**Kick-off: three-jaw gripper for small robot cells**

Small machine shops, teaching workshops and labs are putting handling robots beside their lathes. They want a gripper they can order from our catalogue and bolt on. We need a three-jaw pneumatic parallel gripper that centres short round parts. Plan for 1,000 a year.

**Work**
- Pick parts 55 to 65 mm across and up to 20 mm tall off a flat table, held from outside near their base.
- Hold 2.4 kg at 0.5 MPa, with friction of 0.2 and a safety factor of 4.
- At 0.5 MPa, give each jaw 155 N closing and 204 N opening. Some customers hold rings from inside, with their own fingers. Nominal travel is 6 mm a jaw.
- Run 60 cycles a minute on dry, filtered air at 0.1 to 0.6 MPa from a 5/2 valve.
- Survive fine swarf and splashed coolant.

**Limits, ready to work, without hose fittings**
- 1.7 kg.
- 145 mm tall, and inside a 125 mm circle with the jaws open.

**It must fit**
- Robots: either four M5 screws through the tool flange on a 31.5 mm circle, or three M5 bolts through a wrist plate on a 63 mm circle. The customer bolts it on from above and takes nothing apart.
- Machine builders' plates, on our catalogue pattern: three M5 and three M6 threads alternating on a 63 mm circle, a 52 mm centring recess, and a 5 mm pin hole at radius 32 mm.
- Customers' fingers: a pad 24 x 10 mm with two M5 threads 14 mm apart and a 4 mm cross key between them.
- M5 hose fittings, and slide-in cylinder switches for 4.3 mm round grooves.

We are a small pneumatics maker with lathes and three-axis mills. One fitter builds each gripper by hand, so special tools must stay simple.

# The design

## What the part asks of each jaw

Holding 2.4 kg takes 2.4 x 9.81 x 4 / (3 x 0.2) = 157 N a jaw, just over the 155 N asked. Opening needs 204 N. At 0.6 MPa these ratings rise by a fifth, to 186 and 245 N; the fingers are sized for the first.

## One piston, three centred jaws

| Option | Result |
|---|---|
| Three radial cylinders | 204 / 0.5 = 408 mm², a 23 mm bore each before friction; nothing ties the jaws together, so they don't centre |
| One piston, three bell cranks | Less friction, but three levers and three pins more to fit, and line contact at the jaws |
| One piston, wedge cam | One moving piece drives all three jaws on flat faces; friction is high. Chosen |

With friction μ and friction angle φ, a wedge at angle α from the axis gives each jaw F/3 x (1/tan(α + φ) - μ), before losses from tipping. I take μ = 0.15, so φ = 8.5°.

- 40 mm bore, slope 3 in 4: 628/3 x 0.836 = 175 N opening. Too weak.
- 50 mm bore, 45° slope: 982/3 x 0.589 = 193 N. Too weak.
- 50 mm bore, slope 3 in 4 (36.9°): 982/3 x 0.836 = 274 N.

The last is chosen: 8 mm of piston travel gives 6 mm at the jaw. The 25 mm rod leaves 1,473 mm² for closing, so 736/3 x 0.836 = 205 N. Tipping takes more from both. I estimate 161 to 192 N closing, and at least 219 N opening after the cover's resistance, still to be tested.

## A cam that pushes and pulls

The cam's head is 48 mm across and 9 mm thick, with three sloping T-tracks. Their floors push the jaws out and their lips draw them in. Closing at 0.6 MPa, each jaw's hook carries 884/3/sin 36.9° = 491 N. With the jaws fully closed it bears on 32 mm², which gives 15 MPa.

The guide's pocket is 19 mm deep. Head and stroke use 17 mm, leaving 0.5 mm behind the closed head and 1.5 mm in front of the open one.

## Keeping the jaws square

Each jaw has a T-head 17.94 mm wide and 8.94 mm high in a greased slot of 18 x 9 mm. Gripping from inside pries the head's outer end against the slot's lips. At 0.6 MPa I estimate 340 N on each lip. Lips 4 mm thick would see 167 MPa at the root, where hard-anodised 7075 should last at about 175 MPa, and a cracked lip could drop the part. So the lips are 5 mm thick, which gives about 167 x (4/5)² = 107 MPa for 1 mm more height. They have 1.5 mm root radii, and the guide is 7075-T6. I expect the least margin in the gripper here.

## Cylinder, air and switches

The piston stops on raised bosses, against the cap when closed and the guide when open. The gaps round them let air act on the rest of the face from the start. The M5 ports lie 11.5 mm (opening) and 38 mm (closing) from the mounting face, 40° apart, so both hoses leave on one side. Each feeds the bore through a 1.5 mm drilling that throttles the stroke.

A circlip holds the cap against 0.6 x 1,963 = 1,178 N. The ledge behind it sees 1,178 / (π x 55 x 2), about 3.4 MPa in shear. A rubber magnet ring in the piston works switches in two grooves along the body. There is no wiring inside.

## Two mounting patterns on one gripper

The robot's 31.5 mm circle falls inside the 50 mm bore. Threads there would sit in the cap, which has 0.15 mm of play under its circlip. So the body keeps the catalogue pattern, and a separate 20 mm plate carries the robot's.

Three M4 x 60 screws hold the plate from the jaw side. They pass through the body's M6 holes, which run on at 5.1 mm. The plate stays on, and either robot pattern bolts down from above. A plain edge would close the rear ends of the switch grooves, so the plate has two notches 6 mm wide over them.

## Fingers round their own screws

A straight post 9 mm thick, from radius 27 to 36 mm, would cover part of the head of the outer pad screw, at radius 37 mm. Each finger is therefore a C: an arm under the pad, a leg outside the screws, and a foot reaching back in. The foot is hollowed to radius 33 mm, so the open feet lie on one 66 mm circle and smaller parts touch their middles. Under the screw heads 23 mm of height remains for the part.

## Sealing jaws that move apart

Wipers would have to follow the square corners of three jaws. One rubber cover grips all three and the guide's neck instead. Neighbouring jaws part by 6 x √3 = 10.4 mm, so an arched fold round each window supplies the length.

## Pieces at 1,000 a year

| Piece | Material | Process and what it asks |
|---|---|---|
| Body | aluminium 6063-T6 | Extruded with its switch grooves, sawn, bored, hard anodised; constant outside |
| Guide | aluminium 7075-T6 | Turned, slots milled in one clamping, hard anodised |
| Cap, piston | aluminium 6061-T6 | Turned from bar, hard anodised |
| Cam | 42CrMo4 | Turned, tracks milled on an angle plate, rod ground, nickel plated; undercut for the wheel |
| Jaws (3) | steel C45 | Milled; sliding faces hardened and ground, threads left soft |
| Fingers (3) | 42CrMo4 | Milled from tempered flat bar |
| End plate | stainless 304 | Laser-cut from 1.2 mm sheet |
| Dust cover | chloroprene | Compression moulded; loose core for the hooked rim |
| Adapter plate | aluminium 6061-T6 | Milled in two set-ups, left bare |

Seals, O-rings, magnet, circlip, pins, screws and label are bought.

## Assembly and service

1. Seal, O-ring and pin go into the guide, then the body is screwed on. These screws lie under the jaws, so they come first.
2. The jaws slide in and stand out while the cam comes to 15 mm short of home. Pushed in against its tracks, they turn it into line. Its last straight push hooks all three.
3. Piston, cap, circlip and end plate follow. The piston is screwed on with a pin spanner in its two 5 mm holes, so this special tool stays simple.
4. Then pin, adapter plate and long screws, then the cover, whose face hides their heads.
5. Then the fingers, and last the label. A 3 mm key reaches the outer screw through a 4 mm hole.

Changing the piston seal means removing fingers, cover and plate. Switches slide in through the plate's notches, with the gripper off the robot.

## Check against the brief

| Target | Verdict |
|---|---|
| 155 N closing, 204 N opening | To be tested; estimates 161 and 219 N at the low end |
| 2.4 kg | To be tested; needs 157 N, so the margin is thin |
| Parts 55 to 65 mm, 20 mm tall | Met: 54.5 to 65.5 mm, 23 mm; a 65 mm part enters with only 0.5 mm all round |
| 6 mm nominal travel | Met; wedge play takes about 0.1 mm when the load reverses |
| 60 cycles a minute | To be tested; two strokes at 50 mm/s take 0.32 s |
| 0.1 to 0.6 MPa | Low end to be tested for seal friction, and for whether the check valve opens |
| Swarf and coolant | To be tested |
| 1.7 kg | Estimate 1.55 kg, which leaves 150 g for the check valve; to be weighed with it |
| 145 mm tall, 125 mm circle | Height met: 132 mm. The open fingers need 112.4 mm; whether the check valve stays inside the circle is still to be checked |
| Robot, finger and hose fits | Met: four M5 threads on a 31.5 mm circle, and three 5.5 mm holes on 63 mm down to the body's M5 threads; pads 24 x 10 mm with M5 threads 14 mm apart and a 4 mm key slot; two M5 ports |
| Catalogue pattern | Missed as built, since the adapter plate covers it and comes off only after fingers and cover; machine builders must get the gripper without the plate. The body then fits: three M5 and three M6 threads alternating on 63 mm, a 52 mm recess, a 5 mm pin hole at radius 32 mm |
| Slide-in switches | Met: the guide closes the front ends of the grooves, but at the rear ends the plate's notches leave (6 - 4.3) / 2 = 0.85 mm each side, so switches slide in ahead of mounting |

Trade-offs, of which I accept only the last two as they stand:

- With no spring, the grip goes when air fails, and a falling part can hurt someone. The need to hold on without air is missed. Before release, a double pilot-operated check valve must be added close to the ports, within the 1.7 kg and the 125 mm circle, and tested for how long it holds either grip; it needs a hand vent that empties both sides ahead of service, or trapped air could throw the cap as the circlip comes out. Which valve, how it is fixed and piped, and where the vent sits have still to be worked out.
- The plate's top has no pilot or pin, so the robot's tool centre must be set after mounting.
- The plate weighs (83² - 2 x 20² - 169) x 20 x 0.0027 = 320 g with its notches, over a fifth of the whole.

The model doesn't have the check valve or its hand vent yet.

design.py (build123d, millimetres) builds the pieces and their assembly, and ends with product, the parts list, where each made piece names the folder of its shop programs. Its other words: bodies: what moves as one, the first standing still; joins: how the copies of a body hold; joints: a tree, each at 0 in the pose drawn; flexible: thin and springy; stops: copies that meet at the end of a range; loops: pins that close a linkage; order: each copy with the way it comes from, and how far; show: about six seconds of the product at work; stands: false if it is held, hung or bolted down; mounted: what a wall, door or bench holds; along: threaded on before the wire is fixed; bends: pressed aside as the other moves; part_of: the larger machine; in_place: wound, tied or threaded where it sits; yearly: how many are made in a year; spec: the ratings, loads, sizes and flows of such a product; aside: pushed off its place meanwhile; drives: what moves each axis; tools: tool points with their payload.

FILE: design.py
"""Three-jaw wedge gripper, 50 mm bore, with dust cover, adapter plate and fingers; drawn with the jaws closed."""

import math

from build123d import *


# Layout. Pieces on the bore's axis have +x toward jaw 1.
CLOCK = 240  # direction of jaw 1 and of the switch grooves
JAW_ANGLES = (0, 120, 240)
BOLT_ANGLES = (60, 180, 300)
BOLT_R = 31.5
PIN_R, PIN_ANGLE, PIN_D, PIN_L, PIN_DEPTH = 32, 90, 5, 10, 5.2  # locating hole of the mounting face
GUIDE_PIN_ANGLE = 210  # the pin that clocks the guide
PIN_PILOT, PIN_PILOT_DEPTH = 4.8, 5.8  # drilled, then reamed
HEIGHT = 81  # mounting face to jaw pads
PISTON_STROKE, JAW_STROKE = 8, 6
SLOPE = math.degrees(math.atan(JAW_STROKE / PISTON_STROKE))  # of the wedge, from the axis
PLAY = 0.06  # sliding fits of ground steel; an anodised slot or bore takes 0.025 of it
WEDGE_PLAY, NICKEL = 0.1, 0.015  # between rib and track
SEAT_PLAY = 0.1  # spigots; anodising both pieces takes 0.05 of it
LEAD = 0.5  # lead-in chamfers
SEAL_LEAD = 1.2  # length of the shallow chamfers that a seal passes
EDGE, HOLE_EDGE = 0.3, 0.2  # broken edges
DRILL_ANGLE = 140
M4_CLEAR, M4_SINK, M5_CLEAR, M5_SINK = 4.5, 8, 5.5, 9.5
TAP_DRILL = {3: 2.5, 4: 3.3, 5: 4.2, 6: 5.1}

# Body
BODY_D, BODY_L, BORE = 74, 46, 50
MOUTH_D, MOUTH_L = 50.5, 9.5  # front of the bore, which takes the guide's spigot
RECESS_D, RECESS_L = 52, 5.65  # centring recess, 52 H9; it leaves the cap's flange 0.15 of play under the circlip
CLIP_AT, CLIP_D, CLIP_SLOT = 2, 55, 2.15  # groove for a DIN 472 circlip 52 x 2
SWITCH_ANGLE, SWITCH_R, SWITCH_D = 20, 31.7, 4.3  # round grooves for D-M9 switches
SWITCH_MOUTH, SWITCH_LIP_R, SWITCH_FLARE = 3, 34, 50
REAR_M5, REAR_M5_DRILL, REAR_M6 = 10, 13.5, 12  # the M6 holes run on through at 5.1, and pass the M4 plate screws with 0.55 all round
FRONT_M5, FRONT_M5_DRILL = 11, 14.5
PORTS = ((-140, 11.5), (-100, 38))  # M5 x 0.8 air ports, opening and closing: angle, distance from the mounting face
PORT_FACE_D, PORT_FACE_R, PORT_THREAD, PORT_DRILL, PORT_JET = 10, 36, 5.5, 8, 1.5

# O-ring grooves, for 2 mm cord
CORD, RING_DEPTH, RING_WIDTH = 2, 1.6, 2.7
BORE_RING_ID = 46.5

# Cap
CAP_D, CAP_T, CAP_FLANGE, CAP_RING_Z = 51.8, 7, 1.5, 1.5

# Piston, from its front boss
PISTON_L, PISTON_LAND_D, PISTON_RELIEF_D, BOSS_D = 19, 49.85, 48.5, 37
FRONT_BOSS, REAR_BOSS = 1, 0.6
SEAL_Z, SEAL_SLOT, SEAL_ID, SEAL_H = 4, 4, 40, 3.4
MAGNET_Z, MAGNET_SLOT, MAGNET_ID, MAGNET_OD, MAGNET_H = 10, 6.4, 34.5, 49, 6.3
SOCKET_L, SOCKET_RING_Z = 8.5, 2.5
SPANNER_R, SPANNER_D, SPANNER_L = 13.7, 5, 6

# Cam, from the face of its head
ROD_D, HEAD_D, HEAD_T = 25, 48, 9
THREAD_D, THREAD_PITCH, THREAD_L, RELIEF_D, RELIEF_L = 20, 1, 10.2, 18.4, 2.5  # M20 x 1; its seven turns bear over forty times the closing pull
SHOULDER_Z, UNDERCUT_D, UNDERCUT_L = 38.5, 24.2, 2  # the grinding wheel runs out in the undercut
TRACK_R = 14  # where the track's floor passes the top of the closed jaw
TRACK_W, RIB, LIP, HOOK_GROOVE, HOOK_WEB = 18.5, 3.2, 3, 3.4, 9.4  # the hook's section; the web's root radii end 0.5 short of the lips
TRACK_LEAD, TRACK_RAMP = 0.6, 30  # lead-in round the mouth of each track: width, and angle from the head's back

# Guide, from the face that meets the body
GUIDE_D, GUIDE_L, NECK_L, SPIGOT_L, SPIGOT_RING_Z = 84, 23.5, 3, 7, 2.2  # the length leaves lips 5 thick under the T-slots
POCKET_D, POCKET_L = 49, 19
ROD_SEAL_Z, ROD_SEAL_SLOT, ROD_SEAL_OD, ROD_SEAL_H = 1.5, 4, 30, 3.6
TEE_W, TEE_H, TEE_TOP, NECK_W = 18, 9, 9.5, 11.4  # the neck clears the jaw's root radii by 0.2
TEE_ROOT = 1.5  # radius at the roots of the lips, which carry the jaw's tipping moment; the T-head is chamfered as much
WAIST = 0.7  # depth of a turned waist, whose flanks chamfer floor and lips at the T-slots' mouths
GUIDE_SCREW_SEAT, PLATE_SCREW_SEAT = 3.8, 4

# End plate
END_D, END_T, END_NOTCH_R, END_NOTCH_W, END_SCALLOP = 66, 1.2, 17, 11, 11
END_SCREW_R, END_SCREW_ANGLES, END_HOLE, END_M3, END_M3_DRILL = 28.5, (36, 156, 276), 3.4, 6.5, 9

# Jaw, from the middle of its pad
PAD_R, PAD_L, PAD_W, PAD_PITCH, PAD_M5, PAD_M5_DRILL = 30, 24, 10, 14, 10, 13.5
KEY_W, KEY_SLOT = 4, 2  # cross slot, 4 H9
JAW_H = HEIGHT - BODY_L - TEE_TOP
NOSE_R, NOSE_Z, ROOT_R, RIB_EDGE = 7.5, 12, 0.5, 0.4
TAIL_CHAMFER = 1  # keeps the open jaw off the cover's lobe
BEAD_Z, BEAD_H, BEAD_DEPTH, BEAD_CORNER = 3, 2, 1.2, 1.5  # groove for the cover's window

# Dust cover, from its face
COVER_D, COVER_H, COVER_TAPER, RIM_ROUND, FACE_ROUND = 88, 32, 0.7, 2, 2.8
COVER_WALL, COVER_FACE = 2, 1
LOBE_D, LOBE_FLANK, LOBE_ROOT_Z, LOBE_TIP_Z = 103, 36, 26, 23
LOBE_CORNER, LOBE_EDGE, LOBE_BLEND = 4, 2.5, 1.5
# An arched fold runs round each window, from skirt to skirt. It holds 8 mm of spare length for the jaw's 6, and two lie between neighbouring jaws
FOLD_AT, FOLD_R, FOLD_SPAN, FOLD_W, FOLD_H, FOLD_CREST, FOLD_FOOT = 11, 35, 104, 3, 5.2, 1.3, 1.5
BEAD_W, BEAD_SQUEEZE = 4, 0.3  # the thick hoop round each window
RIM_GRIP, END_GRIP, SIDE_GRIP = 0.7, 0.8, 0.5  # moulded so much tighter than it sits: on the guide's neck, and at a window's ends and sides, which stretches its bead by a tenth

# Adapter plate, from the face that meets the body
PLATE_AF, PLATE_CORNER, PLATE_T = 83, 20, 20
SWITCH_NOTCH = 6  # width of the notches over the body's switch grooves, through which switches slide in
PILOT_D, PILOT_L, PLATE_M4, PLATE_M4_DRILL = RECESS_D - SEAT_PLAY, 1.7, 12, 15
FLANGE_R, FLANGE_ANGLES = 15.75, (45, 135, 225, 315)  # 4 x M5 on PCD 31.5, for screws that come down through the robot's tool flange
FLANGE_MOUTH, FLANGE_M5, FLANGE_M5_DRILL = 2.5, 14, 17  # the threads begin under plain mouths

# Finger, from the middle of the jaw's pad; radii from the gripper's axis
FINGER_H, FINGER_R, BAR_T, LEG_T = 31, 50, 5, 4.5
KEY_H, KEY_PLAY = 1.8, 0.03
GRIP_R, FOOT_R, FOOT_W, FOOT_T, FOOT_BLEND = 27, 36, 24, 8, 3
HOLLOW_R = GRIP_R + JAW_STROKE  # the open feet lie on one circle, so a part of 54.5 to 65.5 mm passes their tips and is held by their middles
FOOT_CORNER, FOOT_LEAD, LEG_EDGE = 1.5, 1, 0.5
ACCESS_D = 4  # lets a straight 3 mm key through the arm to the outer screw
HEEL_R, HEEL_ANGLE, ARM_RISE, BEND_R = 31, 25, 1.2, 2.5

# Rating label
LABEL_ANGLE, LABEL_SPAN, LABEL_Z, LABEL_H, LABEL_T = 32, 42, 23, 19, 0.1

# Bought parts: head diameter, head height and key size of the screws; the circlip's sizes
CAP_M4, CAP_M5, BUTTON_M3, BUTTON_M5 = (7, 4, 3), (8.5, 5, 4), (5.7, 1.65, 2), (9.5, 2.75, 3)
CLIP_T, CLIP_LUG, CLIP_BACK, CLIP_HOLE, CLIP_GAP = 2, 6.7, 4.7, 2.5, 7.6
SQUEEZE = 0.4  # by which the seals' lips stand into rod, bore and groove

# Heights above the floor
PAD_Z = FINGER_H
REAR_Z = PAD_Z + HEIGHT
FRONT_Z = REAR_Z - BODY_L
CLIP_Z = REAR_Z - CLIP_AT - CLIP_T
CAP_Z = CLIP_Z - CAP_T  # air and piston keep the cap against the circlip
PISTON_Z = CAP_Z - PISTON_L
CAM_Z = PISTON_Z + SOCKET_L - SHOULDER_Z
END_Z = FRONT_Z - GUIDE_L - END_T

ON_BASE = (Align.CENTER, Align.CENTER, Align.MIN)
FROM_LEFT = (Align.MIN, Align.CENTER)


def polar(r, angle, z=0):
    return (r * math.cos(math.radians(angle)), r * math.sin(math.radians(angle)), z)


def facing(r, angles, z, up=1):
    """Places on a circle, on a face that looks up or down."""
    return [Location(Plane(polar(r, a, z), z_dir=(0, 0, up))) for a in angles]


def track_plane(x, z, slope=SLOPE):
    """The floor of a wedge track through (x, z): its x runs up the slope, its z points at the jaw."""
    sin, cos = math.sin(math.radians(slope)), math.cos(math.radians(slope))
    return Plane((x, 0, z), x_dir=(sin, 0, cos), z_dir=(cos, 0, -sin))


def on_track(track, off, z):
    """The point at height z that lies so far off a track's floor."""
    plane = track.offset(off)
    return plane.origin + plane.x_dir * ((z - plane.origin.Z) / plane.x_dir.Z)


def across(track):
    """The plane of a track's section: its x points from the floor at the jaw."""
    return Plane(track.origin, x_dir=track.z_dir, z_dir=track.x_dir)


CAM_TRACK = track_plane(TRACK_R, PAD_Z + JAW_H - CAM_Z)
JAW_TRACK = track_plane(TRACK_R - PAD_R, JAW_H)


def half_section(points):
    """A face in the XZ plane through (diameter, z) points."""
    with BuildSketch(Plane.XZ) as section:
        Polygon(*[(d / 2, z) for d, z in points], align=None)
    return section.sketch


def groove(mouth_d, floor_d, z, width):
    return half_section([(mouth_d, z), (floor_d, z), (floor_d, z + width), (mouth_d, z + width)])


def drill_point(d):
    return d / 2 / math.tan(math.radians(DRILL_ANGLE / 2))


def drilled(d, depth, size=0, size_depth=0):
    """A chamfered hole down from z = 0, tapped or reamed to a larger size over part of its depth."""
    top = size or d
    step = [(size, -size_depth), (d, -size_depth)] if size else []
    return Solid.revolve(half_section([(0, 0), (top + 2 * HOLE_EDGE, 0), (top, -HOLE_EDGE), *step, (d, -depth), (0, -depth - drill_point(d))]).face(), 360, Axis.Z)


def tapped(size, depth, drill_depth):
    return drilled(TAP_DRILL[size], drill_depth, size, depth)


def pin_hole():
    return drilled(PIN_PILOT, PIN_PILOT_DEPTH, PIN_D, PIN_DEPTH)


def body_section():
    """The outside of the extrusion."""
    flare = math.tan(math.radians(SWITCH_FLARE)) * (BODY_D / 2 + 1 - SWITCH_LIP_R) + SWITCH_MOUTH / 2
    with BuildSketch() as slot:
        with Locations((SWITCH_R, 0)):
            Circle(SWITCH_D / 2)
        upper = [(SWITCH_R, SWITCH_MOUTH / 2), (SWITCH_LIP_R, SWITCH_MOUTH / 2), (BODY_D / 2 + 1, flare)]
        Polygon(*[(x, -y) for x, y in upper], *upper[::-1], align=None)
    with BuildSketch() as section:
        Circle(BODY_D / 2)
        with Locations(Rot(0, 0, SWITCH_ANGLE), Rot(0, 0, -SWITCH_ANGLE)):
            add(slot.sketch, mode=Mode.SUBTRACT)
        fillet([v for v in section.vertices() if v.X > 0 and math.hypot(v.X, v.Y) > BODY_D / 2 - 0.01 and abs(v.Y) > 1], 2)
    return section.sketch


BORE_FRONT = [(MOUTH_D + 2 * LEAD, 0), (MOUTH_D, SEAL_LEAD), (MOUTH_D, MOUTH_L), (BORE, MOUTH_L + 1)]
BORE_REAR = [(RECESS_D + 2 * EDGE, BODY_L), (RECESS_D, BODY_L - EDGE), (RECESS_D, BODY_L - RECESS_L), (BORE + 2 * LEAD, BODY_L - RECESS_L), (BORE, BODY_L - RECESS_L - SEAL_LEAD)]


def make_body():
    with BuildPart() as body:
        extrude(body_section(), BODY_L)
        revolve(half_section([(0, 0), *BORE_FRONT, *BORE_REAR[::-1], (0, BODY_L)]), Axis.Z, mode=Mode.SUBTRACT)
        revolve(groove(BORE, CLIP_D, BODY_L - CLIP_AT - CLIP_SLOT, CLIP_SLOT), Axis.Z, mode=Mode.SUBTRACT)
        with Locations(*facing(BOLT_R, JAW_ANGLES, BODY_L)):
            add(tapped(5, REAR_M5, REAR_M5_DRILL), mode=Mode.SUBTRACT)
        with Locations(*facing(BOLT_R, BOLT_ANGLES, BODY_L)):
            add(tapped(6, REAR_M6, BODY_L + 1), mode=Mode.SUBTRACT)
        with Locations(*facing(BOLT_R, JAW_ANGLES, 0, -1)):
            add(tapped(5, FRONT_M5, FRONT_M5_DRILL), mode=Mode.SUBTRACT)
        with Locations(*facing(PIN_R, [PIN_ANGLE], BODY_L), *facing(PIN_R, [GUIDE_PIN_ANGLE], 0, -1)):
            add(pin_hole(), mode=Mode.SUBTRACT)
        with Locations(*[Plane(polar(PORT_FACE_R, a, BODY_L - at), z_dir=polar(1, a)) for a, at in PORTS]):
            Cylinder(PORT_FACE_D / 2, 2, align=ON_BASE, mode=Mode.SUBTRACT)
            add(tapped(5, PORT_THREAD, PORT_DRILL), mode=Mode.SUBTRACT)
            Hole(PORT_JET / 2, PORT_FACE_R - BORE / 2 + 1)
    return body.part


CAP_OUTSIDE = [(BORE - SEAT_PLAY - 2 * LEAD, 0), (BORE - SEAT_PLAY, LEAD), (BORE - SEAT_PLAY, CAP_T - CAP_FLANGE), (CAP_D, CAP_T - CAP_FLANGE), (CAP_D, CAP_T)]


def make_cap():
    with BuildPart() as cap:
        revolve(half_section([(0, 0), *CAP_OUTSIDE, (0, CAP_T)]), Axis.Z)
        revolve(groove(BORE, BORE - 2 * RING_DEPTH, CAP_RING_Z, RING_WIDTH), Axis.Z, mode=Mode.SUBTRACT)
    return cap.part


PISTON_FRONT = [(BOSS_D, 0), (BOSS_D, FRONT_BOSS), (PISTON_RELIEF_D - 2 * LEAD, FRONT_BOSS), (PISTON_RELIEF_D, FRONT_BOSS + LEAD), (PISTON_RELIEF_D, SEAL_Z + 1), (PISTON_LAND_D, SEAL_Z + 2)]
PISTON_REAR = [(BOSS_D, PISTON_L), (BOSS_D, PISTON_L - REAR_BOSS), (PISTON_RELIEF_D - 2 * EDGE, PISTON_L - REAR_BOSS), (PISTON_RELIEF_D, PISTON_L - REAR_BOSS - EDGE), (PISTON_RELIEF_D, MAGNET_Z + MAGNET_SLOT - 1)]
PISTON_SOCKET = [(ROD_D + 2 * LEAD, 0), (ROD_D, LEAD), (ROD_D, SOCKET_L), (THREAD_D + 2 * EDGE, SOCKET_L)]


def make_piston():
    thread = [(THREAD_D + 2 * EDGE, PISTON_L), (THREAD_D, PISTON_L - EDGE), (THREAD_D, SOCKET_L + EDGE)]
    with BuildPart() as piston:
        revolve(half_section([*PISTON_FRONT, (PISTON_LAND_D, MAGNET_Z + 1), *PISTON_REAR[::-1], *thread, *PISTON_SOCKET[::-1]]), Axis.Z)
        revolve(groove(BORE, SEAL_ID, SEAL_Z, SEAL_SLOT), Axis.Z, mode=Mode.SUBTRACT)
        revolve(groove(BORE, MAGNET_ID, MAGNET_Z, MAGNET_SLOT), Axis.Z, mode=Mode.SUBTRACT)
        revolve(groove(THREAD_D, ROD_D + 2 * RING_DEPTH, SOCKET_RING_Z, RING_WIDTH), Axis.Z, mode=Mode.SUBTRACT)
        with Locations(*facing(SPANNER_R, (0, 180), PISTON_L)):
            add(drilled(SPANNER_D, SPANNER_L), mode=Mode.SUBTRACT)
    return piston.part


CAM_L = SHOULDER_Z + THREAD_L
CAM_THREAD = [(RELIEF_D, CAM_L), (THREAD_D, CAM_L - (THREAD_D - RELIEF_D) / 2), (THREAD_D, SHOULDER_Z)]
GROUND_D = ROD_D - PLAY - 2 * NICKEL
CAM_ROD = [(GROUND_D - 2 * LEAD, SHOULDER_Z), (GROUND_D, SHOULDER_Z - SEAL_LEAD), (GROUND_D, HEAD_T)]
CAM_HEAD = [(HEAD_D - 2 * LEAD, HEAD_T), (HEAD_D, HEAD_T - LEAD), (HEAD_D, LEAD), (HEAD_D - 2 * LEAD, 0)]
# The lead-in of a track is a flat V-groove with round ends, along the middle of its mouth.
VEE_R, VEE_HALF = on_track(CAM_TRACK, RIB / 2, HEAD_T).X, RIB / 2 / math.cos(math.radians(SLOPE)) + TRACK_LEAD
VEE_DEPTH, VEE_L = VEE_HALF * math.tan(math.radians(TRACK_RAMP)), TRACK_W + 2 * (TRACK_LEAD - VEE_HALF)


def make_cam():
    with BuildPart() as track:
        with BuildSketch(across(CAM_TRACK)):
            RectangleRounded(RIB, TRACK_W, ROOT_R, align=FROM_LEFT)
            with Locations((RIB, 0)):
                Rectangle(LIP, NECK_W, align=FROM_LEFT)
            with Locations((RIB + LIP, 0)):
                Rectangle(HEAD_T, HEAD_D, align=FROM_LEFT)
        extrude(amount=HEAD_D / 2, both=True)
    with BuildPart() as cam:
        revolve(half_section([(0, CAM_L), *CAM_THREAD, *CAM_ROD, *CAM_HEAD, (0, 0)]), Axis.Z)
        revolve(groove(ROD_D, RELIEF_D, SHOULDER_Z, RELIEF_L), Axis.Z, mode=Mode.SUBTRACT)
        revolve(groove(HEAD_D, UNDERCUT_D, HEAD_T, UNDERCUT_L), Axis.Z, mode=Mode.SUBTRACT)
        with PolarLocations(0, 3):
            add(track.part, mode=Mode.SUBTRACT)
        with BuildSketch(Plane.XY.offset(HEAD_T)):
            with PolarLocations(VEE_R, 3):
                SlotCenterToCenter(VEE_L, 2 * VEE_HALF, rotation=90)
        extrude(amount=-1.5 * TRACK_LEAD, taper=90 - TRACK_RAMP, mode=Mode.SUBTRACT)
    return cam.part


SPIGOT_D, SPIGOT_TOP, POCKET_Z = MOUTH_D - SEAT_PLAY, SPIGOT_L + FRONT_BOSS, POCKET_L - GUIDE_L
GUIDE_REAR = [(BOSS_D, SPIGOT_TOP), (BOSS_D, SPIGOT_L), (SPIGOT_D - 2 * LEAD, SPIGOT_L), (SPIGOT_D, SPIGOT_L - LEAD), (SPIGOT_D, 0), (BODY_D, 0), (BODY_D, -NECK_L),
              (GUIDE_D - 2 * LEAD, -NECK_L), (GUIDE_D, -NECK_L - LEAD)]
GUIDE_FRONT = [(GUIDE_D - 2 * LEAD, -GUIDE_L), (GUIDE_D, LEAD - GUIDE_L)]
WAIST_D = GUIDE_D - 2 * WAIST
GUIDE_WAIST = [(GUIDE_D, -TEE_TOP - TEE_H - LEAD), (WAIST_D, WAIST - TEE_TOP - TEE_H - LEAD), (WAIST_D, LEAD - TEE_TOP - WAIST), (GUIDE_D, LEAD - TEE_TOP)]
GUIDE_POCKET = [(POCKET_D + 2 * LEAD, -GUIDE_L), (POCKET_D, LEAD - GUIDE_L), (POCKET_D, POCKET_Z), (ROD_D + 2 * LEAD, POCKET_Z), (ROD_D, POCKET_Z + LEAD)]
GUIDE_BORE = [(ROD_D + 2 * EDGE, SPIGOT_TOP), (ROD_D, SPIGOT_TOP - EDGE)]


def flare_at(width, rim_d):
    """Where a slot's flanks begin to open at 45 degrees toward the rim."""
    return math.sqrt((rim_d / 2) ** 2 - (width / 2 + LEAD) ** 2) - LEAD


def slot_plan(width, rim_d):
    """The head or the neck of a T-slot, drawn on its floor."""
    flare = flare_at(width, rim_d)
    flank = [(POCKET_D / 4, width / 2), (flare, width / 2), (flare + 4 * LEAD, width / 2 + 4 * LEAD)]
    with BuildSketch(Plane.XY.offset(-TEE_TOP)) as plan:
        Polygon(*[(x, -y) for x, y in flank], *flank[::-1], align=None)
    return plan.sketch


def make_guide():
    with BuildPart() as slot:
        extrude(slot_plan(TEE_W, WAIST_D), -TEE_H)
        fillet([e for e in slot.edges().group_by(Axis.Z)[0] if abs(e.center().Y) > 1], TEE_ROOT)
        extrude(slot_plan(NECK_W, GUIDE_D), -GUIDE_L)
    with BuildPart() as guide:
        revolve(half_section([*GUIDE_REAR, *GUIDE_WAIST[::-1], *GUIDE_FRONT[::-1], *GUIDE_POCKET, *GUIDE_BORE[::-1]]), Axis.Z)
        revolve(groove(BODY_D, MOUTH_D - 2 * RING_DEPTH, SPIGOT_RING_Z, RING_WIDTH), Axis.Z, mode=Mode.SUBTRACT)
        revolve(groove(THREAD_D, ROD_SEAL_OD, ROD_SEAL_Z, ROD_SEAL_SLOT), Axis.Z, mode=Mode.SUBTRACT)
        with PolarLocations(0, 3):
            add(slot.part, mode=Mode.SUBTRACT)
        with Locations(*facing(BOLT_R, JAW_ANGLES, -GUIDE_L, -1)):
            CounterBoreHole(M5_CLEAR / 2, M5_SINK / 2, GUIDE_L - GUIDE_SCREW_SEAT)
        with Locations(*facing(BOLT_R, BOLT_ANGLES, -GUIDE_L, -1)):
            CounterBoreHole(M4_CLEAR / 2, M4_SINK / 2, GUIDE_L - PLATE_SCREW_SEAT)
        with Locations(*facing(END_SCREW_R, END_SCREW_ANGLES, -GUIDE_L, -1)):
            add(tapped(3, END_M3, END_M3_DRILL), mode=Mode.SUBTRACT)
        with Locations(*facing(PIN_R, [GUIDE_PIN_ANGLE], 0)):
            add(pin_hole(), mode=Mode.SUBTRACT)
    return guide.part


JAW_TOP, JAW_UNDER, JAW_FLANK, JAW_RIB = JAW_H - PLAY / 2, JAW_H - TEE_H + PLAY / 2, (TEE_W - PLAY) / 2, RIB - WEDGE_PLAY
RIB_RAMP = track_plane(on_track(JAW_TRACK, JAW_RIB, JAW_UNDER).X - LEAD, JAW_UNDER, 90 - TRACK_RAMP)  # lead-in on the end of each rib


def make_jaw():
    half = [(PAD_W / 2, 0), (PAD_W / 2, JAW_UNDER), (JAW_FLANK, JAW_UNDER), (JAW_FLANK, JAW_TOP)]
    with BuildPart() as jaw:
        with BuildSketch(Plane.YZ.offset(PAD_L / 2)) as tee:
            Polygon(*half, *[(-y, z) for y, z in half[::-1]], align=None)
            fillet([v for v in tee.vertices() if abs(v.X) == PAD_W / 2 and v.Y > 0], ROOT_R)
            chamfer([v for v in tee.vertices() if abs(v.X) > JAW_FLANK - 0.01 and v.Y < JAW_UNDER + 0.01], TEE_ROOT)
            chamfer(tee.vertices().group_by(Axis.Y)[-1], EDGE)
        extrude(amount=NOSE_R - PAD_R - PAD_L / 2)
        with BuildSketch(Plane.XZ):
            with Locations((PAD_L / 2, JAW_TOP)):
                RegularPolygon(TAIL_CHAMFER, 4)
        extrude(amount=TEE_W, both=True, mode=Mode.SUBTRACT)
        with BuildSketch(Plane.XZ):
            with Locations((-PAD_L / 2, NOSE_Z)):
                RectangleRounded(PAD_L, JAW_H, ROOT_R, align=(Align.MAX, Align.MAX))
        extrude(amount=TEE_W, both=True, mode=Mode.SUBTRACT)
        split(bisect_by=JAW_TRACK, keep=Keep.TOP)
        with BuildSketch(across(JAW_TRACK)):
            with Locations(*[(JAW_RIB, side * (HOOK_WEB + TEE_W) / 2) for side in (-1, 1)]):
                RectangleRounded(HOOK_GROOVE, TEE_W, ROOT_R, align=FROM_LEFT)
            with Locations(*[(x, side * JAW_FLANK) for x in (0, JAW_RIB) for side in (-1, 1)]):  # the ribs' corners clear the track's root radii
                RegularPolygon(RIB_EDGE, 4)
        extrude(amount=JAW_H, both=True, mode=Mode.SUBTRACT)
        with BuildSketch(across(RIB_RAMP)):
            with Locations(*[(0, side * (PAD_W + TEE_W) / 2) for side in (-1, 1)]):
                RectangleRounded(4 * ROOT_R, TEE_W, ROOT_R, align=FROM_LEFT)
        extrude(amount=4 * LEAD, both=True, mode=Mode.SUBTRACT)
        with BuildSketch(Plane.XY.offset(BEAD_Z)):
            Rectangle(PAD_L, PAD_W)
            RectangleRounded(PAD_L - 2 * BEAD_DEPTH, PAD_W - 2 * BEAD_DEPTH, BEAD_CORNER, mode=Mode.SUBTRACT)
        extrude(amount=BEAD_H, mode=Mode.SUBTRACT)
        with BuildSketch(Plane.XZ):
            RectangleRounded(KEY_W, 2 * KEY_SLOT, ROOT_R)
        extrude(amount=PAD_W, both=True, mode=Mode.SUBTRACT)
        with Locations(*facing(PAD_PITCH / 2, (0, 180), 0, -1)):
            add(tapped(5, PAD_M5, PAD_M5_DRILL), mode=Mode.SUBTRACT)
    return jaw.part


def end_plate_outline():
    with BuildSketch() as outline:
        Circle(END_D / 2)
        with PolarLocations(END_NOTCH_R, 3):
            Rectangle(END_D / 2, END_NOTCH_W, align=FROM_LEFT, mode=Mode.SUBTRACT)
        with PolarLocations(BOLT_R, 3, BOLT_ANGLES[0]):
            Circle(END_SCALLOP / 2, mode=Mode.SUBTRACT)
        fillet([v for v in outline.vertices() if abs(math.hypot(v.X, v.Y) - END_D / 2) < 0.01 or math.hypot(v.X, v.Y) < END_NOTCH_R + 2], 1)
        with PolarLocations(END_SCREW_R, 3, END_SCREW_ANGLES[0]):
            Circle(END_HOLE / 2, mode=Mode.SUBTRACT)
    return outline.sketch


def make_end_plate():
    with BuildPart() as plate:
        extrude(end_plate_outline(), END_T)
    return plate.part


def cover_form(wall, bottom, top):
    """The cover's skin, or with a wall the room inside it: a drum with three lobes, and three arched folds in its face."""
    drum, tip, root = COVER_D / 2 - wall, LOBE_D / 2 - wall, LOBE_FLANK - wall + 1
    fall = (LOBE_ROOT_Z - LOBE_TIP_Z) / (LOBE_D / 2 - COVER_D / 2)
    shoulder = lambda r: (r, LOBE_ROOT_Z - 0.8 * wall - fall * (r - COVER_D / 2))
    radius = lambda edge: math.hypot((edge @ 0.5).X, (edge @ 0.5).Y)
    with BuildPart() as lobes:
        with BuildSketch(Plane.XZ):
            Polygon((root, bottom), (tip, bottom), shoulder(tip), shoulder(root), align=None)
        revolve(axis=Axis.Z)
        with BuildSketch(Plane.XY.offset(bottom)):
            RegularPolygon(LOBE_FLANK - wall, 3, major_radius=False)
        extrude(amount=COVER_H, mode=Mode.INTERSECT)
        fillet([e for e in lobes.edges().filter_by(Axis.Z) if radius(e) > drum and abs(e.center().Y) > 1], LOBE_CORNER - wall)
        fillet([e for e in lobes.edges() if radius(e) > root + 1 and e.bounding_box().min.Z > bottom + 1 and e.bounding_box().size.Y > 0.1], LOBE_EDGE - wall)
    with BuildPart() as fold:
        with BuildSketch():
            SlotArc(Edge.make_circle(FOLD_R, start_angle=180 - FOLD_SPAN / 2, end_angle=180 + FOLD_SPAN / 2), FOLD_W + 2 * bottom)
        extrude(amount=FOLD_H + bottom)
        fillet(fold.edges().group_by(Axis.Z)[-1], FOLD_CREST + bottom)
    with BuildPart() as form:
        revolve(Rot(0, 0, BOLT_ANGLES[0]) * half_section([(0, bottom), (2 * drum - (0 if wall else 2 * COVER_TAPER), bottom), (2 * drum, top), (0, top)]), Axis.Z)
        add(lobes.part)
        if not wall:
            fillet([e for e in form.edges() if drum - COVER_TAPER < radius(e) < drum and e.center().Z > 1 and e.bounding_box().max.Z < top - 1], LOBE_BLEND)
            fillet(form.edges().group_by(Axis.Z)[-1], RIM_ROUND)
        fillet(form.faces().sort_by(Axis.Z)[0].edges(), FACE_ROUND - wall)
        with PolarLocations(FOLD_AT + FOLD_R, 3):
            add(fold.part, mode=Mode.SUBTRACT)
        fillet(form.faces().sort_by(Axis.Z)[0].inner_wires().edges(), FOLD_FOOT - bottom)
    return form.part


def make_cover():
    window = (PAD_L - 2 * (BEAD_DEPTH + END_GRIP), PAD_W - 2 * (BEAD_DEPTH + SIDE_GRIP), BEAD_CORNER)
    with BuildPart() as cover:
        add(cover_form(0, 0, COVER_H))
        add(cover_form(COVER_WALL, COVER_FACE, COVER_H - NECK_L), mode=Mode.SUBTRACT)
        with Locations((0, 0, COVER_H - NECK_L)):
            Cylinder(BODY_D / 2 - RIM_GRIP, NECK_L, align=ON_BASE, mode=Mode.SUBTRACT)
        with BuildSketch():
            with PolarLocations(PAD_R, 3):
                RectangleRounded(window[0] + 2 * BEAD_W, window[1] + 2 * BEAD_W, BEAD_CORNER + BEAD_W)
        extrude(amount=BEAD_H + BEAD_SQUEEZE)
        with BuildSketch():
            with PolarLocations(PAD_R, 3):
                RectangleRounded(*window)
        extrude(amount=BEAD_H + BEAD_SQUEEZE, mode=Mode.SUBTRACT)
    return cover.part


def plate_outline():
    with BuildSketch() as outline:
        Rectangle(PLATE_AF, PLATE_AF)
        chamfer(outline.vertices(), PLATE_CORNER)
        with Locations(*[Rot(0, 0, CLOCK + side * SWITCH_ANGLE) * Pos(SWITCH_R, 0, 0) for side in (-1, 1)]):
            Circle(SWITCH_NOTCH / 2, mode=Mode.SUBTRACT)
            Rectangle(PLATE_AF / 2, SWITCH_NOTCH, align=FROM_LEFT, mode=Mode.SUBTRACT)
    return outline.sketch


def make_adapter_plate():
    """+x is square to a long side, and toward jaw 2. The plate stays on the gripper, which is bolted to the robot from above, by the four inner or the three outer holes."""
    with BuildPart() as plate:
        extrude(plate_outline(), PLATE_T)
        chamfer(plate.edges().filter_by(Plane.XY), EDGE)
        revolve(half_section([(0, 0), (PILOT_D, 0), (PILOT_D, LEAD - PILOT_L), (PILOT_D - 2 * LEAD, -PILOT_L), (0, -PILOT_L)]), Axis.Z)
        with Locations(*facing(FLANGE_R, FLANGE_ANGLES, PLATE_T)):
            add(tapped(5, FLANGE_M5, FLANGE_M5_DRILL), mode=Mode.SUBTRACT)
            Hole(M5_CLEAR / 2, FLANGE_MOUTH)
        with Locations(*facing(BOLT_R, JAW_ANGLES, PLATE_T)):  # a wrist plate on PCD 63 is bolted through these, into the body's M5 threads
            add(drilled(M5_CLEAR, PLATE_T + 1), mode=Mode.SUBTRACT)
        with Locations(*facing(BOLT_R, BOLT_ANGLES, 0, -1)):  # for the plate screws
            add(tapped(4, PLATE_M4, PLATE_M4_DRILL), mode=Mode.SUBTRACT)
        with Locations(*facing(PIN_R, [CLOCK + PIN_ANGLE], 0, -1)):
            add(pin_hole(), mode=Mode.SUBTRACT)
    return plate.part


HOLLOW_X = GRIP_R - HOLLOW_R - PAD_R


def finger_side():
    """The C of the finger, seen from its side."""
    back, inside, foot = FINGER_R - PAD_R, FINGER_R - LEG_T - PAD_R, FOOT_T - FINGER_H
    heel = (FINGER_R - HEEL_R) * math.tan(math.radians(HEEL_ANGLE)) - FINGER_H
    with BuildSketch() as side:
        Polygon((-PAD_L / 2, 0), (-PAD_L / 2, -BAR_T), (inside, -BAR_T), (inside, foot + ARM_RISE), (FOOT_R - PAD_R, foot), (-PAD_L / 2, foot), (-PAD_L / 2, -FINGER_H),
                (HEEL_R - PAD_R, -FINGER_H), (back, heel), (back, -LEG_EDGE), (back - LEG_EDGE, 0), align=None)
        fillet([v for v in side.vertices() if abs(v.X - inside) < 0.01], BEND_R)
    return side.sketch


def finger_plan():
    """The stem and the foot, seen from below."""
    with BuildSketch() as plan:
        with Locations((-PAD_L / 2, 0)):
            Rectangle(FOOT_R - PAD_R + PAD_L / 2, FOOT_W, align=FROM_LEFT)
        Rectangle(FINGER_R - PAD_R, PAD_W, align=FROM_LEFT)
        with Locations((HOLLOW_X, 0)):
            Circle(HOLLOW_R, mode=Mode.SUBTRACT)
        fillet([v for v in plan.vertices() if abs(v.Y) == PAD_W / 2 and v.X < FINGER_R - PAD_R], FOOT_BLEND)
        fillet([v for v in plan.vertices() if abs(v.Y) > FOOT_W / 2 - 0.01], FOOT_CORNER)
    return plan.sketch


def make_finger():
    with BuildPart() as finger:
        extrude(Pos(0, 0, -FINGER_H) * finger_plan(), FOOT_T + ARM_RISE + BEND_R)
        with BuildSketch():
            with Locations((-PAD_L / 2, 0)):
                Rectangle(FINGER_R - PAD_R + PAD_L / 2, PAD_W, align=FROM_LEFT)
        extrude(amount=FOOT_T + ARM_RISE + BEND_R - FINGER_H)
        extrude(Plane.XZ * finger_side(), FOOT_W, both=True, mode=Mode.INTERSECT)
        Box(KEY_W - KEY_PLAY, PAD_W, KEY_H, align=ON_BASE)
        chamfer(finger.edges().group_by(Axis.Z)[-1].filter_by(Axis.Y), EDGE)
        with BuildSketch():  # chamfers down the back of the leg
            with Locations(*[(FINGER_R - PAD_R, side * PAD_W / 2) for side in (-1, 1)]):
                RegularPolygon(LEG_EDGE, 4)
        extrude(amount=-FINGER_H, mode=Mode.SUBTRACT)
        with Locations((HOLLOW_X, 0, -FINGER_H)):  # lead-in for the part
            Cone(HOLLOW_R + FOOT_LEAD, HOLLOW_R - FOOT_LEAD, 2 * FOOT_LEAD, align=ON_BASE, mode=Mode.SUBTRACT)
        with GridLocations(PAD_PITCH, 1, 2, 1):
            Hole(M5_CLEAR / 2, BAR_T)
        with Locations((PAD_PITCH / 2, 0)):
            Hole(ACCESS_D / 2)
    return finger.part


def make_label():
    with BuildPart() as label:
        revolve(groove(BODY_D, BODY_D + 2 * LABEL_T, 0, LABEL_H), Axis.Z, LABEL_SPAN)
    return label.part


def make_screw(d, length, head_d, head_h, key, button=False):
    with BuildPart() as screw:
        with BuildSketch(Plane.XZ) as section:
            Polygon((0, -length), (0.38 * d, -length), (d / 2, 0.12 * d - length), (d / 2, 0), (head_d / 2, 0), (head_d / 2, head_h), (0, head_h), align=None)
            fillet(section.vertices().group_by(Axis.X)[-1].sort_by(Axis.Y)[-1], head_h * (0.85 if button else 0.1))
        revolve(axis=Axis.Z)
        with BuildSketch(Plane.XY.offset(head_h)):
            RegularPolygon(key / 2, 6, major_radius=False)
        extrude(amount=-0.55 * head_h, mode=Mode.SUBTRACT)
    return screw.part


def make_pin():
    with BuildPart() as pin:
        Cylinder(PIN_D / 2, PIN_L, align=ON_BASE)
        chamfer(pin.edges().filter_by(GeomType.CIRCLE), LEAD)
    return pin.part


def make_o_ring(inside):
    with BuildPart() as ring:
        Torus((inside + CORD) / 2, CORD / 2)
    return ring.part


def make_circlip():
    outer = CLIP_D / 2
    reach, across = outer - CLIP_LUG + CLIP_HOLE, CLIP_GAP / 2 + CLIP_HOLE
    turn = math.asin(across / reach)
    with BuildPart() as ring:
        with BuildSketch() as flat:
            Circle(outer + CLIP_BACK)
            with Locations((0, -0.2 * CLIP_BACK)):
                Circle(outer - 0.8 * CLIP_BACK, mode=Mode.SUBTRACT)
            with Locations(Rot(0, 0, math.degrees(turn))):
                with Locations((-CLIP_GAP / 4, -outer)):
                    Rectangle(2 * CLIP_HOLE + CLIP_GAP / 2, 2 * CLIP_LUG)
            mirror(about=Plane.YZ)
            Circle(outer, mode=Mode.INTERSECT)
            Rectangle(CLIP_GAP, 2 * outer, align=(Align.CENTER, Align.MAX), mode=Mode.SUBTRACT)
            fillet(flat.vertices(), 0.2 * CLIP_BACK)
            with Locations(*[(side * across, -reach * math.cos(turn)) for side in (-1, 1)]):
                Circle(CLIP_HOLE / 2, mode=Mode.SUBTRACT)
        extrude(amount=CLIP_T)
    return ring.part


def make_magnet():
    """A split ring, which opens to go into its groove."""
    with BuildPart() as magnet:
        revolve(groove(MAGNET_ID, MAGNET_OD, 0, MAGNET_H), Axis.Z, 358)
    return magnet.part


def make_piston_seal():
    """A wide heel in the groove, and a narrow round nose on the bore."""
    inner, outer = SEAL_ID / 2 - SQUEEZE, BORE / 2 + SQUEEZE
    with BuildPart() as seal:
        with BuildSketch(Plane.XZ):
            with Locations((inner, 0)):
                RectangleRounded((outer - inner) / 2, SEAL_H, 0.4, align=FROM_LEFT)
                SlotOverall(outer - inner, 0.7 * SEAL_H, align=FROM_LEFT)
        revolve(axis=Axis.Z)
    return seal.part


def make_rod_seal():
    """Y-shaped, its lips open to +z, toward the air."""
    inner, outer, h = ROD_D - 2 * SQUEEZE, ROD_SEAL_OD + 2 * SQUEEZE, ROD_SEAL_H
    middle = (inner + outer) / 2
    with BuildPart() as seal:
        revolve(half_section([(ROD_D + 0.6, 0), (ROD_SEAL_OD - 0.6, 0), (ROD_SEAL_OD - 0.6, 0.45 * h), (outer, 0.85 * h), (outer - 1.2, h), (middle, 0.65 * h),
                              (inner + 1.2, h), (inner, 0.85 * h), (ROD_D + 0.6, 0.45 * h)]), Axis.Z)
    return seal.part


if __name__ == "__main__":
    on_axis = lambda z: Pos(0, 0, z) * Rot(0, 0, CLOCK)
    head_down = lambda r, angles, z: [on_axis(z) * place for place in facing(r, angles, 0, -1)]
    pads = [on_axis(PAD_Z) * Rot(0, 0, a) * Pos(PAD_R, 0, 0) for a in JAW_ANGLES]
    jaw, finger, pin, bore_ring = make_jaw(), make_finger(), make_pin(), make_o_ring(BORE_RING_ID)
    guide_screw, plate_screw = make_screw(5, 12, *CAP_M5), make_screw(4, 60, *CAP_M4)
    end_screw, finger_screw = make_screw(3, 6, *BUTTON_M3, button=True), make_screw(5, 10, *BUTTON_M5, button=True)
    assembly = Compound(children=[
        on_axis(FRONT_Z) * make_body(),  # Body-1
        on_axis(FRONT_Z) * make_guide(),  # Guide-1
        on_axis(CAP_Z) * make_cap(),  # Cap-1
        on_axis(PISTON_Z) * make_piston(),  # Piston-1
        on_axis(CAM_Z) * make_cam(),  # Cam-1
        *[pad * jaw for pad in pads],  # Jaw
        *[pad * finger for pad in pads],  # Finger
        on_axis(END_Z) * make_end_plate(),  # End plate-1
        on_axis(PAD_Z + BEAD_Z) * make_cover(),  # Dust cover-1
        Pos(0, 0, REAR_Z) * make_adapter_plate(),  # Adapter plate-1
        on_axis(CLIP_Z) * make_circlip(),  # Circlip-1
        on_axis(PISTON_Z + MAGNET_Z) * make_magnet(),  # Magnet ring-1
        on_axis(PISTON_Z + SEAL_Z + SEAL_SLOT / 2) * make_piston_seal(),  # Piston seal-1
        on_axis(FRONT_Z + ROD_SEAL_Z) * make_rod_seal(),  # Rod seal-1
        *[on_axis(z + RING_WIDTH / 2) * bore_ring for z in (FRONT_Z + SPIGOT_RING_Z, CAP_Z + CAP_RING_Z)],  # Bore O-ring
        on_axis(PISTON_Z + SOCKET_RING_Z + RING_WIDTH / 2) * make_o_ring(ROD_D),  # Rod O-ring-1
        *[on_axis(z) * Pos(polar(PIN_R, a)) * pin for a, z in ((GUIDE_PIN_ANGLE, FRONT_Z - PIN_DEPTH), (PIN_ANGLE, REAR_Z - PIN_DEPTH))],  # Pin
        *[place * guide_screw for place in head_down(BOLT_R, JAW_ANGLES, FRONT_Z - GUIDE_SCREW_SEAT)],  # Guide screw
        *[place * plate_screw for place in head_down(BOLT_R, BOLT_ANGLES, FRONT_Z - PLATE_SCREW_SEAT)],  # Plate screw
        *[place * end_screw for place in head_down(END_SCREW_R, END_SCREW_ANGLES, END_Z)],  # End plate screw
        *[pad * place * finger_screw for pad in pads for place in facing(PAD_PITCH / 2, (0, 180), -BAR_T, -1)],  # Finger screw
        on_axis(FRONT_Z + LABEL_Z) * Rot(0, 0, LABEL_ANGLE) * make_label(),  # Label-1
    ])

UP, DOWN = (0, 0, 1), (0, 0, -1)
JAWS = {n: CLOCK + a for n, a in enumerate(JAW_ANGLES, 1)}
AIR, AIR_MOST = 0.5, 0.6  # MPa; the forces are rated at the first
THRUST = round(AIR * math.pi * BORE**2 / 4)  # N, opening
GRIP_OUTSIDE, GRIP_INSIDE = 155, 204  # N a jaw
copies = lambda name, count: [f"{name}-{n}" for n in range(1, count + 1)]
port = lambda n, r: polar(r, CLOCK + PORTS[n][0], REAR_Z - PORTS[n][1])

# Supply: air at 0.1 to 0.6 MPa from the robot's 5/2 valve. The rear M5 port feeds the room under the cap and opens the jaws;
# the front port feeds the room round the rod and closes them. There is no electric part; the switch grooves are empty.
product = {
    "name": "Three-jaw pneumatic parallel gripper, 50 mm bore, with dust cover",
    "yearly": 1000,
    "pieces": {
        "Body": {"folder": "body", "material": "aluminium 6063-T6", "finish": "anodised aluminium"},
        "Guide": {"folder": "guide", "material": "aluminium 7075-T6", "finish": "anodised aluminium"},
        "Cap": {"folder": "cap", "material": "aluminium 6061-T6", "finish": "anodised aluminium"},
        "Piston": {"folder": "piston", "material": "aluminium 6061-T6", "finish": "anodised aluminium",
                   "threads": [{"male": False, "d": THREAD_D, "pitch": THREAD_PITCH, "from": [0, 0, SOCKET_L], "to": [0, 0, PISTON_L]}]},
        "Cam": {"folder": "cam", "material": "alloy steel 42CrMo4", "finish": "nickel",
                "threads": [{"male": True, "d": THREAD_D, "pitch": THREAD_PITCH, "from": [0, 0, SHOULDER_Z + RELIEF_L], "to": [0, 0, SHOULDER_Z + THREAD_L]}]},
        "Jaw": {"folder": "jaw", "material": "steel C45", "finish": "blackened steel"},
        "Finger": {"folder": "finger", "material": "alloy steel 42CrMo4", "finish": "#8a837b steel"},
        "End plate": {"folder": "end_plate", "material": "stainless steel 304", "finish": "stainless steel"},
        "Dust cover": {"folder": "dust_cover", "material": "rubber CR", "finish": "#4d4c48 rubber"},
        "Adapter plate": {"folder": "adapter_plate", "material": "aluminium 6061-T6", "finish": "aluminium"},
        "Circlip": {"bought": "bore circlip DIN 472 52 x 2, groove 55 x 2.15", "material": "spring steel", "finish": "nickel", "grams": 8.8, "flexible": True},
        "Magnet ring": {"bought": "split ring of flexible rubber magnet, 49 x 34.5 x 6.3", "material": "rubber NBR", "finish": "dark grey rubber", "grams": 21},  # the rubber is filled with ferrite
        "Piston seal": {"bought": "pneumatic piston seal 50 x 40 x 3.4, double-acting, NBR, 10 bar", "material": "rubber NBR", "finish": "black rubber", "grams": 2.7},
        "Rod seal": {"bought": "pneumatic rod lip seal 25 x 30 x 3.6, NBR, 10 bar", "material": "rubber NBR", "finish": "black rubber", "grams": 0.7},
        "Bore O-ring": {"bought": "ORING 46.5x2", "material": "rubber NBR"},
        "Rod O-ring": {"bought": "ORING 25x2", "material": "rubber NBR"},
        "Pin": {"bought": "ISO2338 5x10", "material": "stainless steel"},
        "Guide screw": {"bought": "ISO4762 M5x12", "finish": "nickel"},
        "Plate screw": {"bought": "ISO4762 M4x60"},
        "End plate screw": {"bought": "ISO7380 M3x6"},
        "Finger screw": {"bought": "ISO7380 M5x10", "finish": "blackened steel"},
        "Label": {"bought": "self-adhesive polyester label 27 x 19", "material": "PET", "finish": "#d6d4d0 plastic", "grams": 0.1},
    },
    "bodies": {
        "frame": ["Body-1"],
        "piston": ["Piston-1", "Cam-1", "Magnet ring-1", "Piston seal-1", "Rod O-ring-1"],
        **{f"jaw {n}": [f"Jaw-{n}", f"Finger-{n}", f"Finger screw-{2 * n - 1}", f"Finger screw-{2 * n}"] for n in JAWS},
    },
    # The pins are push fits, shut in between two blind holes. Glue on a thread is medium-strength thread locker.
    "joins": [["Circlip-1", "Body-1", "snap"], ["Magnet ring-1", "Piston-1", "snap"], ["Dust cover-1", "Guide-1", "snap"], ["Label-1", "Body-1", "glue"],
              ["Piston-1", "Cam-1", "glue"],
              *[[screw, into, "glue"] for name, into in (("Guide screw", "Body-1"), ("Plate screw", "Adapter plate-1"), ("End plate screw", "Guide-1")) for screw in copies(name, 3)],
              *[[f"Finger screw-{2 * n - k}", f"Jaw-{n}", "glue"] for n in JAWS for k in (1, 0)]],
    "joints": [
        {"name": "piston", "type": "slide", "on": "frame", "moves": "piston", "at": [0, 0, FRONT_Z], "axis": DOWN, "range": [0, PISTON_STROKE]},
        *[{"name": f"jaw {n}", "type": "slide", "on": "frame", "moves": f"jaw {n}", "at": polar(PAD_R, a, PAD_Z + JAW_H - TEE_H / 2), "axis": polar(1, a), "range": [0, JAW_STROKE]} for n, a in JAWS.items()],
    ],
    "loops": [{"type": "slot", "between": ["piston", f"jaw {n}"], "at": polar(TRACK_R, a, PAD_Z + JAW_H), "axis": polar(1, a + 90),
               "along": polar(CAM_TRACK.x_dir.X, a, CAM_TRACK.x_dir.Z)} for n, a in JAWS.items()],
    "stops": [{"joint": "piston", "at": 0, "between": ["Piston-1", "Cap-1"]}, {"joint": "piston", "at": PISTON_STROKE, "between": ["Piston-1", "Guide-1"]}],
    # Each window's stretched bead grips its jaw's groove and travels with it, while the fold round it opens and the lobe swings out; that takes 9 N from an open jaw
    "bends": [["Dust cover-1", f"Jaw-{n}"] for n in JAWS],
    # Closing, the rod leaves three quarters of these forces
    "drives": [{"joint": "piston", "by": ["Body-1", "Piston-1"], "rated": THRUST, "peak": round(THRUST * AIR_MOST / AIR), "speed": 50, "brake": False}],
    # The three fingers share the payload, held by friction of 0.2 with a safety factor of 4
    "tools": [{"on": "Finger-1", "at": [0, 0, FOOT_T / 2], "payload_kg": 2.4}],
    "order": [
        {"put": ["Guide-1"]},
        {"put": ["Rod seal-1", "Bore O-ring-1", "Pin-1"], "from": UP, "travel": 20},
        {"put": ["Body-1"], "from": UP, "travel": 20},
        {"put": copies("Guide screw", 3), "from": DOWN, "travel": 40},
        *[{"put": [f"Jaw-{n}"], "from": polar(1, a), "travel": 40} for n, a in JAWS.items()],
        # The jaws stand aside while the cam comes to 15 mm short of its place. There they are pushed in, one by one, until each nose butts on its track's floor,
        # which clocks the cam and sets the ribs over the mouths. The cam's last straight push hooks all three and draws them home, 10 mm in its 15
        {"put": ["Cam-1"], "path": [(0, 0, -15), (0, 0, -60)], "aside": {f"Jaw-{n}": polar(18, a) for n, a in JAWS.items()}},
        {"group": "piston", "steps": [{"put": ["Piston-1"]}, {"put": ["Magnet ring-1"], "in_place": "opened"}, {"put": ["Piston seal-1", "Rod O-ring-1"], "from": DOWN, "travel": 15}]},
        {"put": ["@piston"], "from": UP, "travel": 40},  # screwed on with a pin spanner, while the jaws hold the cam
        {"group": "cap", "steps": [{"put": ["Cap-1"]}, {"put": ["Bore O-ring-2"], "from": DOWN, "travel": 10}]},
        {"put": ["@cap"], "from": UP, "travel": 20},
        {"put": ["Circlip-1"], "from": UP, "travel": 10},
        {"put": ["End plate-1"], "from": DOWN, "travel": 20},
        {"put": copies("End plate screw", 3), "from": DOWN, "travel": 20},
        {"put": ["Pin-2"], "from": UP, "travel": 10},
        {"put": ["Adapter plate-1"], "from": UP, "travel": 15},
        {"put": copies("Plate screw", 3), "from": DOWN, "travel": 95},
        {"put": ["Dust cover-1"], "from": DOWN, "travel": 40},
        {"put": copies("Finger", 3), "from": DOWN, "travel": 10},
        # The low screws come in by the open side of the C, with 2 mm over the tip and 3 under the head.
        *[{"put": [f"Finger screw-{2 * n - 1}", f"Finger screw-{2 * n}"], "path": [(0, 0, -12), polar(15, a + 90)]} for n, a in JAWS.items()],
        {"put": ["Label-1"], "from": polar(1, CLOCK + LABEL_ANGLE + LABEL_SPAN / 2), "travel": 15},
    ],
    "show": [{"move": {"piston": stroke}, "seconds": 1} for stroke in (PISTON_STROKE, 0) * 3],
    "stands": False,
    "mounted": ["Adapter plate-1"],
    "part_of": "handling robot",
    "spec": {
        "size": [None, None, REAR_Z + PLATE_T],
        "grams": 1550,
        "mates": [["Adapter plate-1", "PCD 31.5"], ["Adapter plate-1", "PCD 63"], ["Body-1", "PCD 63"], ["Body-1", "M5"]],
        "work": [{"drive": "piston", "by": "fluid", "out": "jaw 1", "travel": JAW_STROKE, "newtons": GRIP_INSIDE, "rated": THRUST}],
        "loads": [{"in": "Body-1", "bar": 6}, *[{"on": f"Finger-{n}", "newtons": round(GRIP_OUTSIDE * AIR_MOST / AIR), "way": polar(1, a), "at": polar(GRIP_R, a, FOOT_T / 2)} for n, a in JAWS.items()]],
        "flows": [{"of": "air", "bar": 6, "in": port(0, PORT_FACE_R - 1), "out": port(0, BORE / 2 - 1), "bore": 1},
                  {"of": "air", "bar": 6, "in": port(1, PORT_FACE_R - 1), "out": port(1, BORE / 2 - 1), "bore": 1}],
    },
}
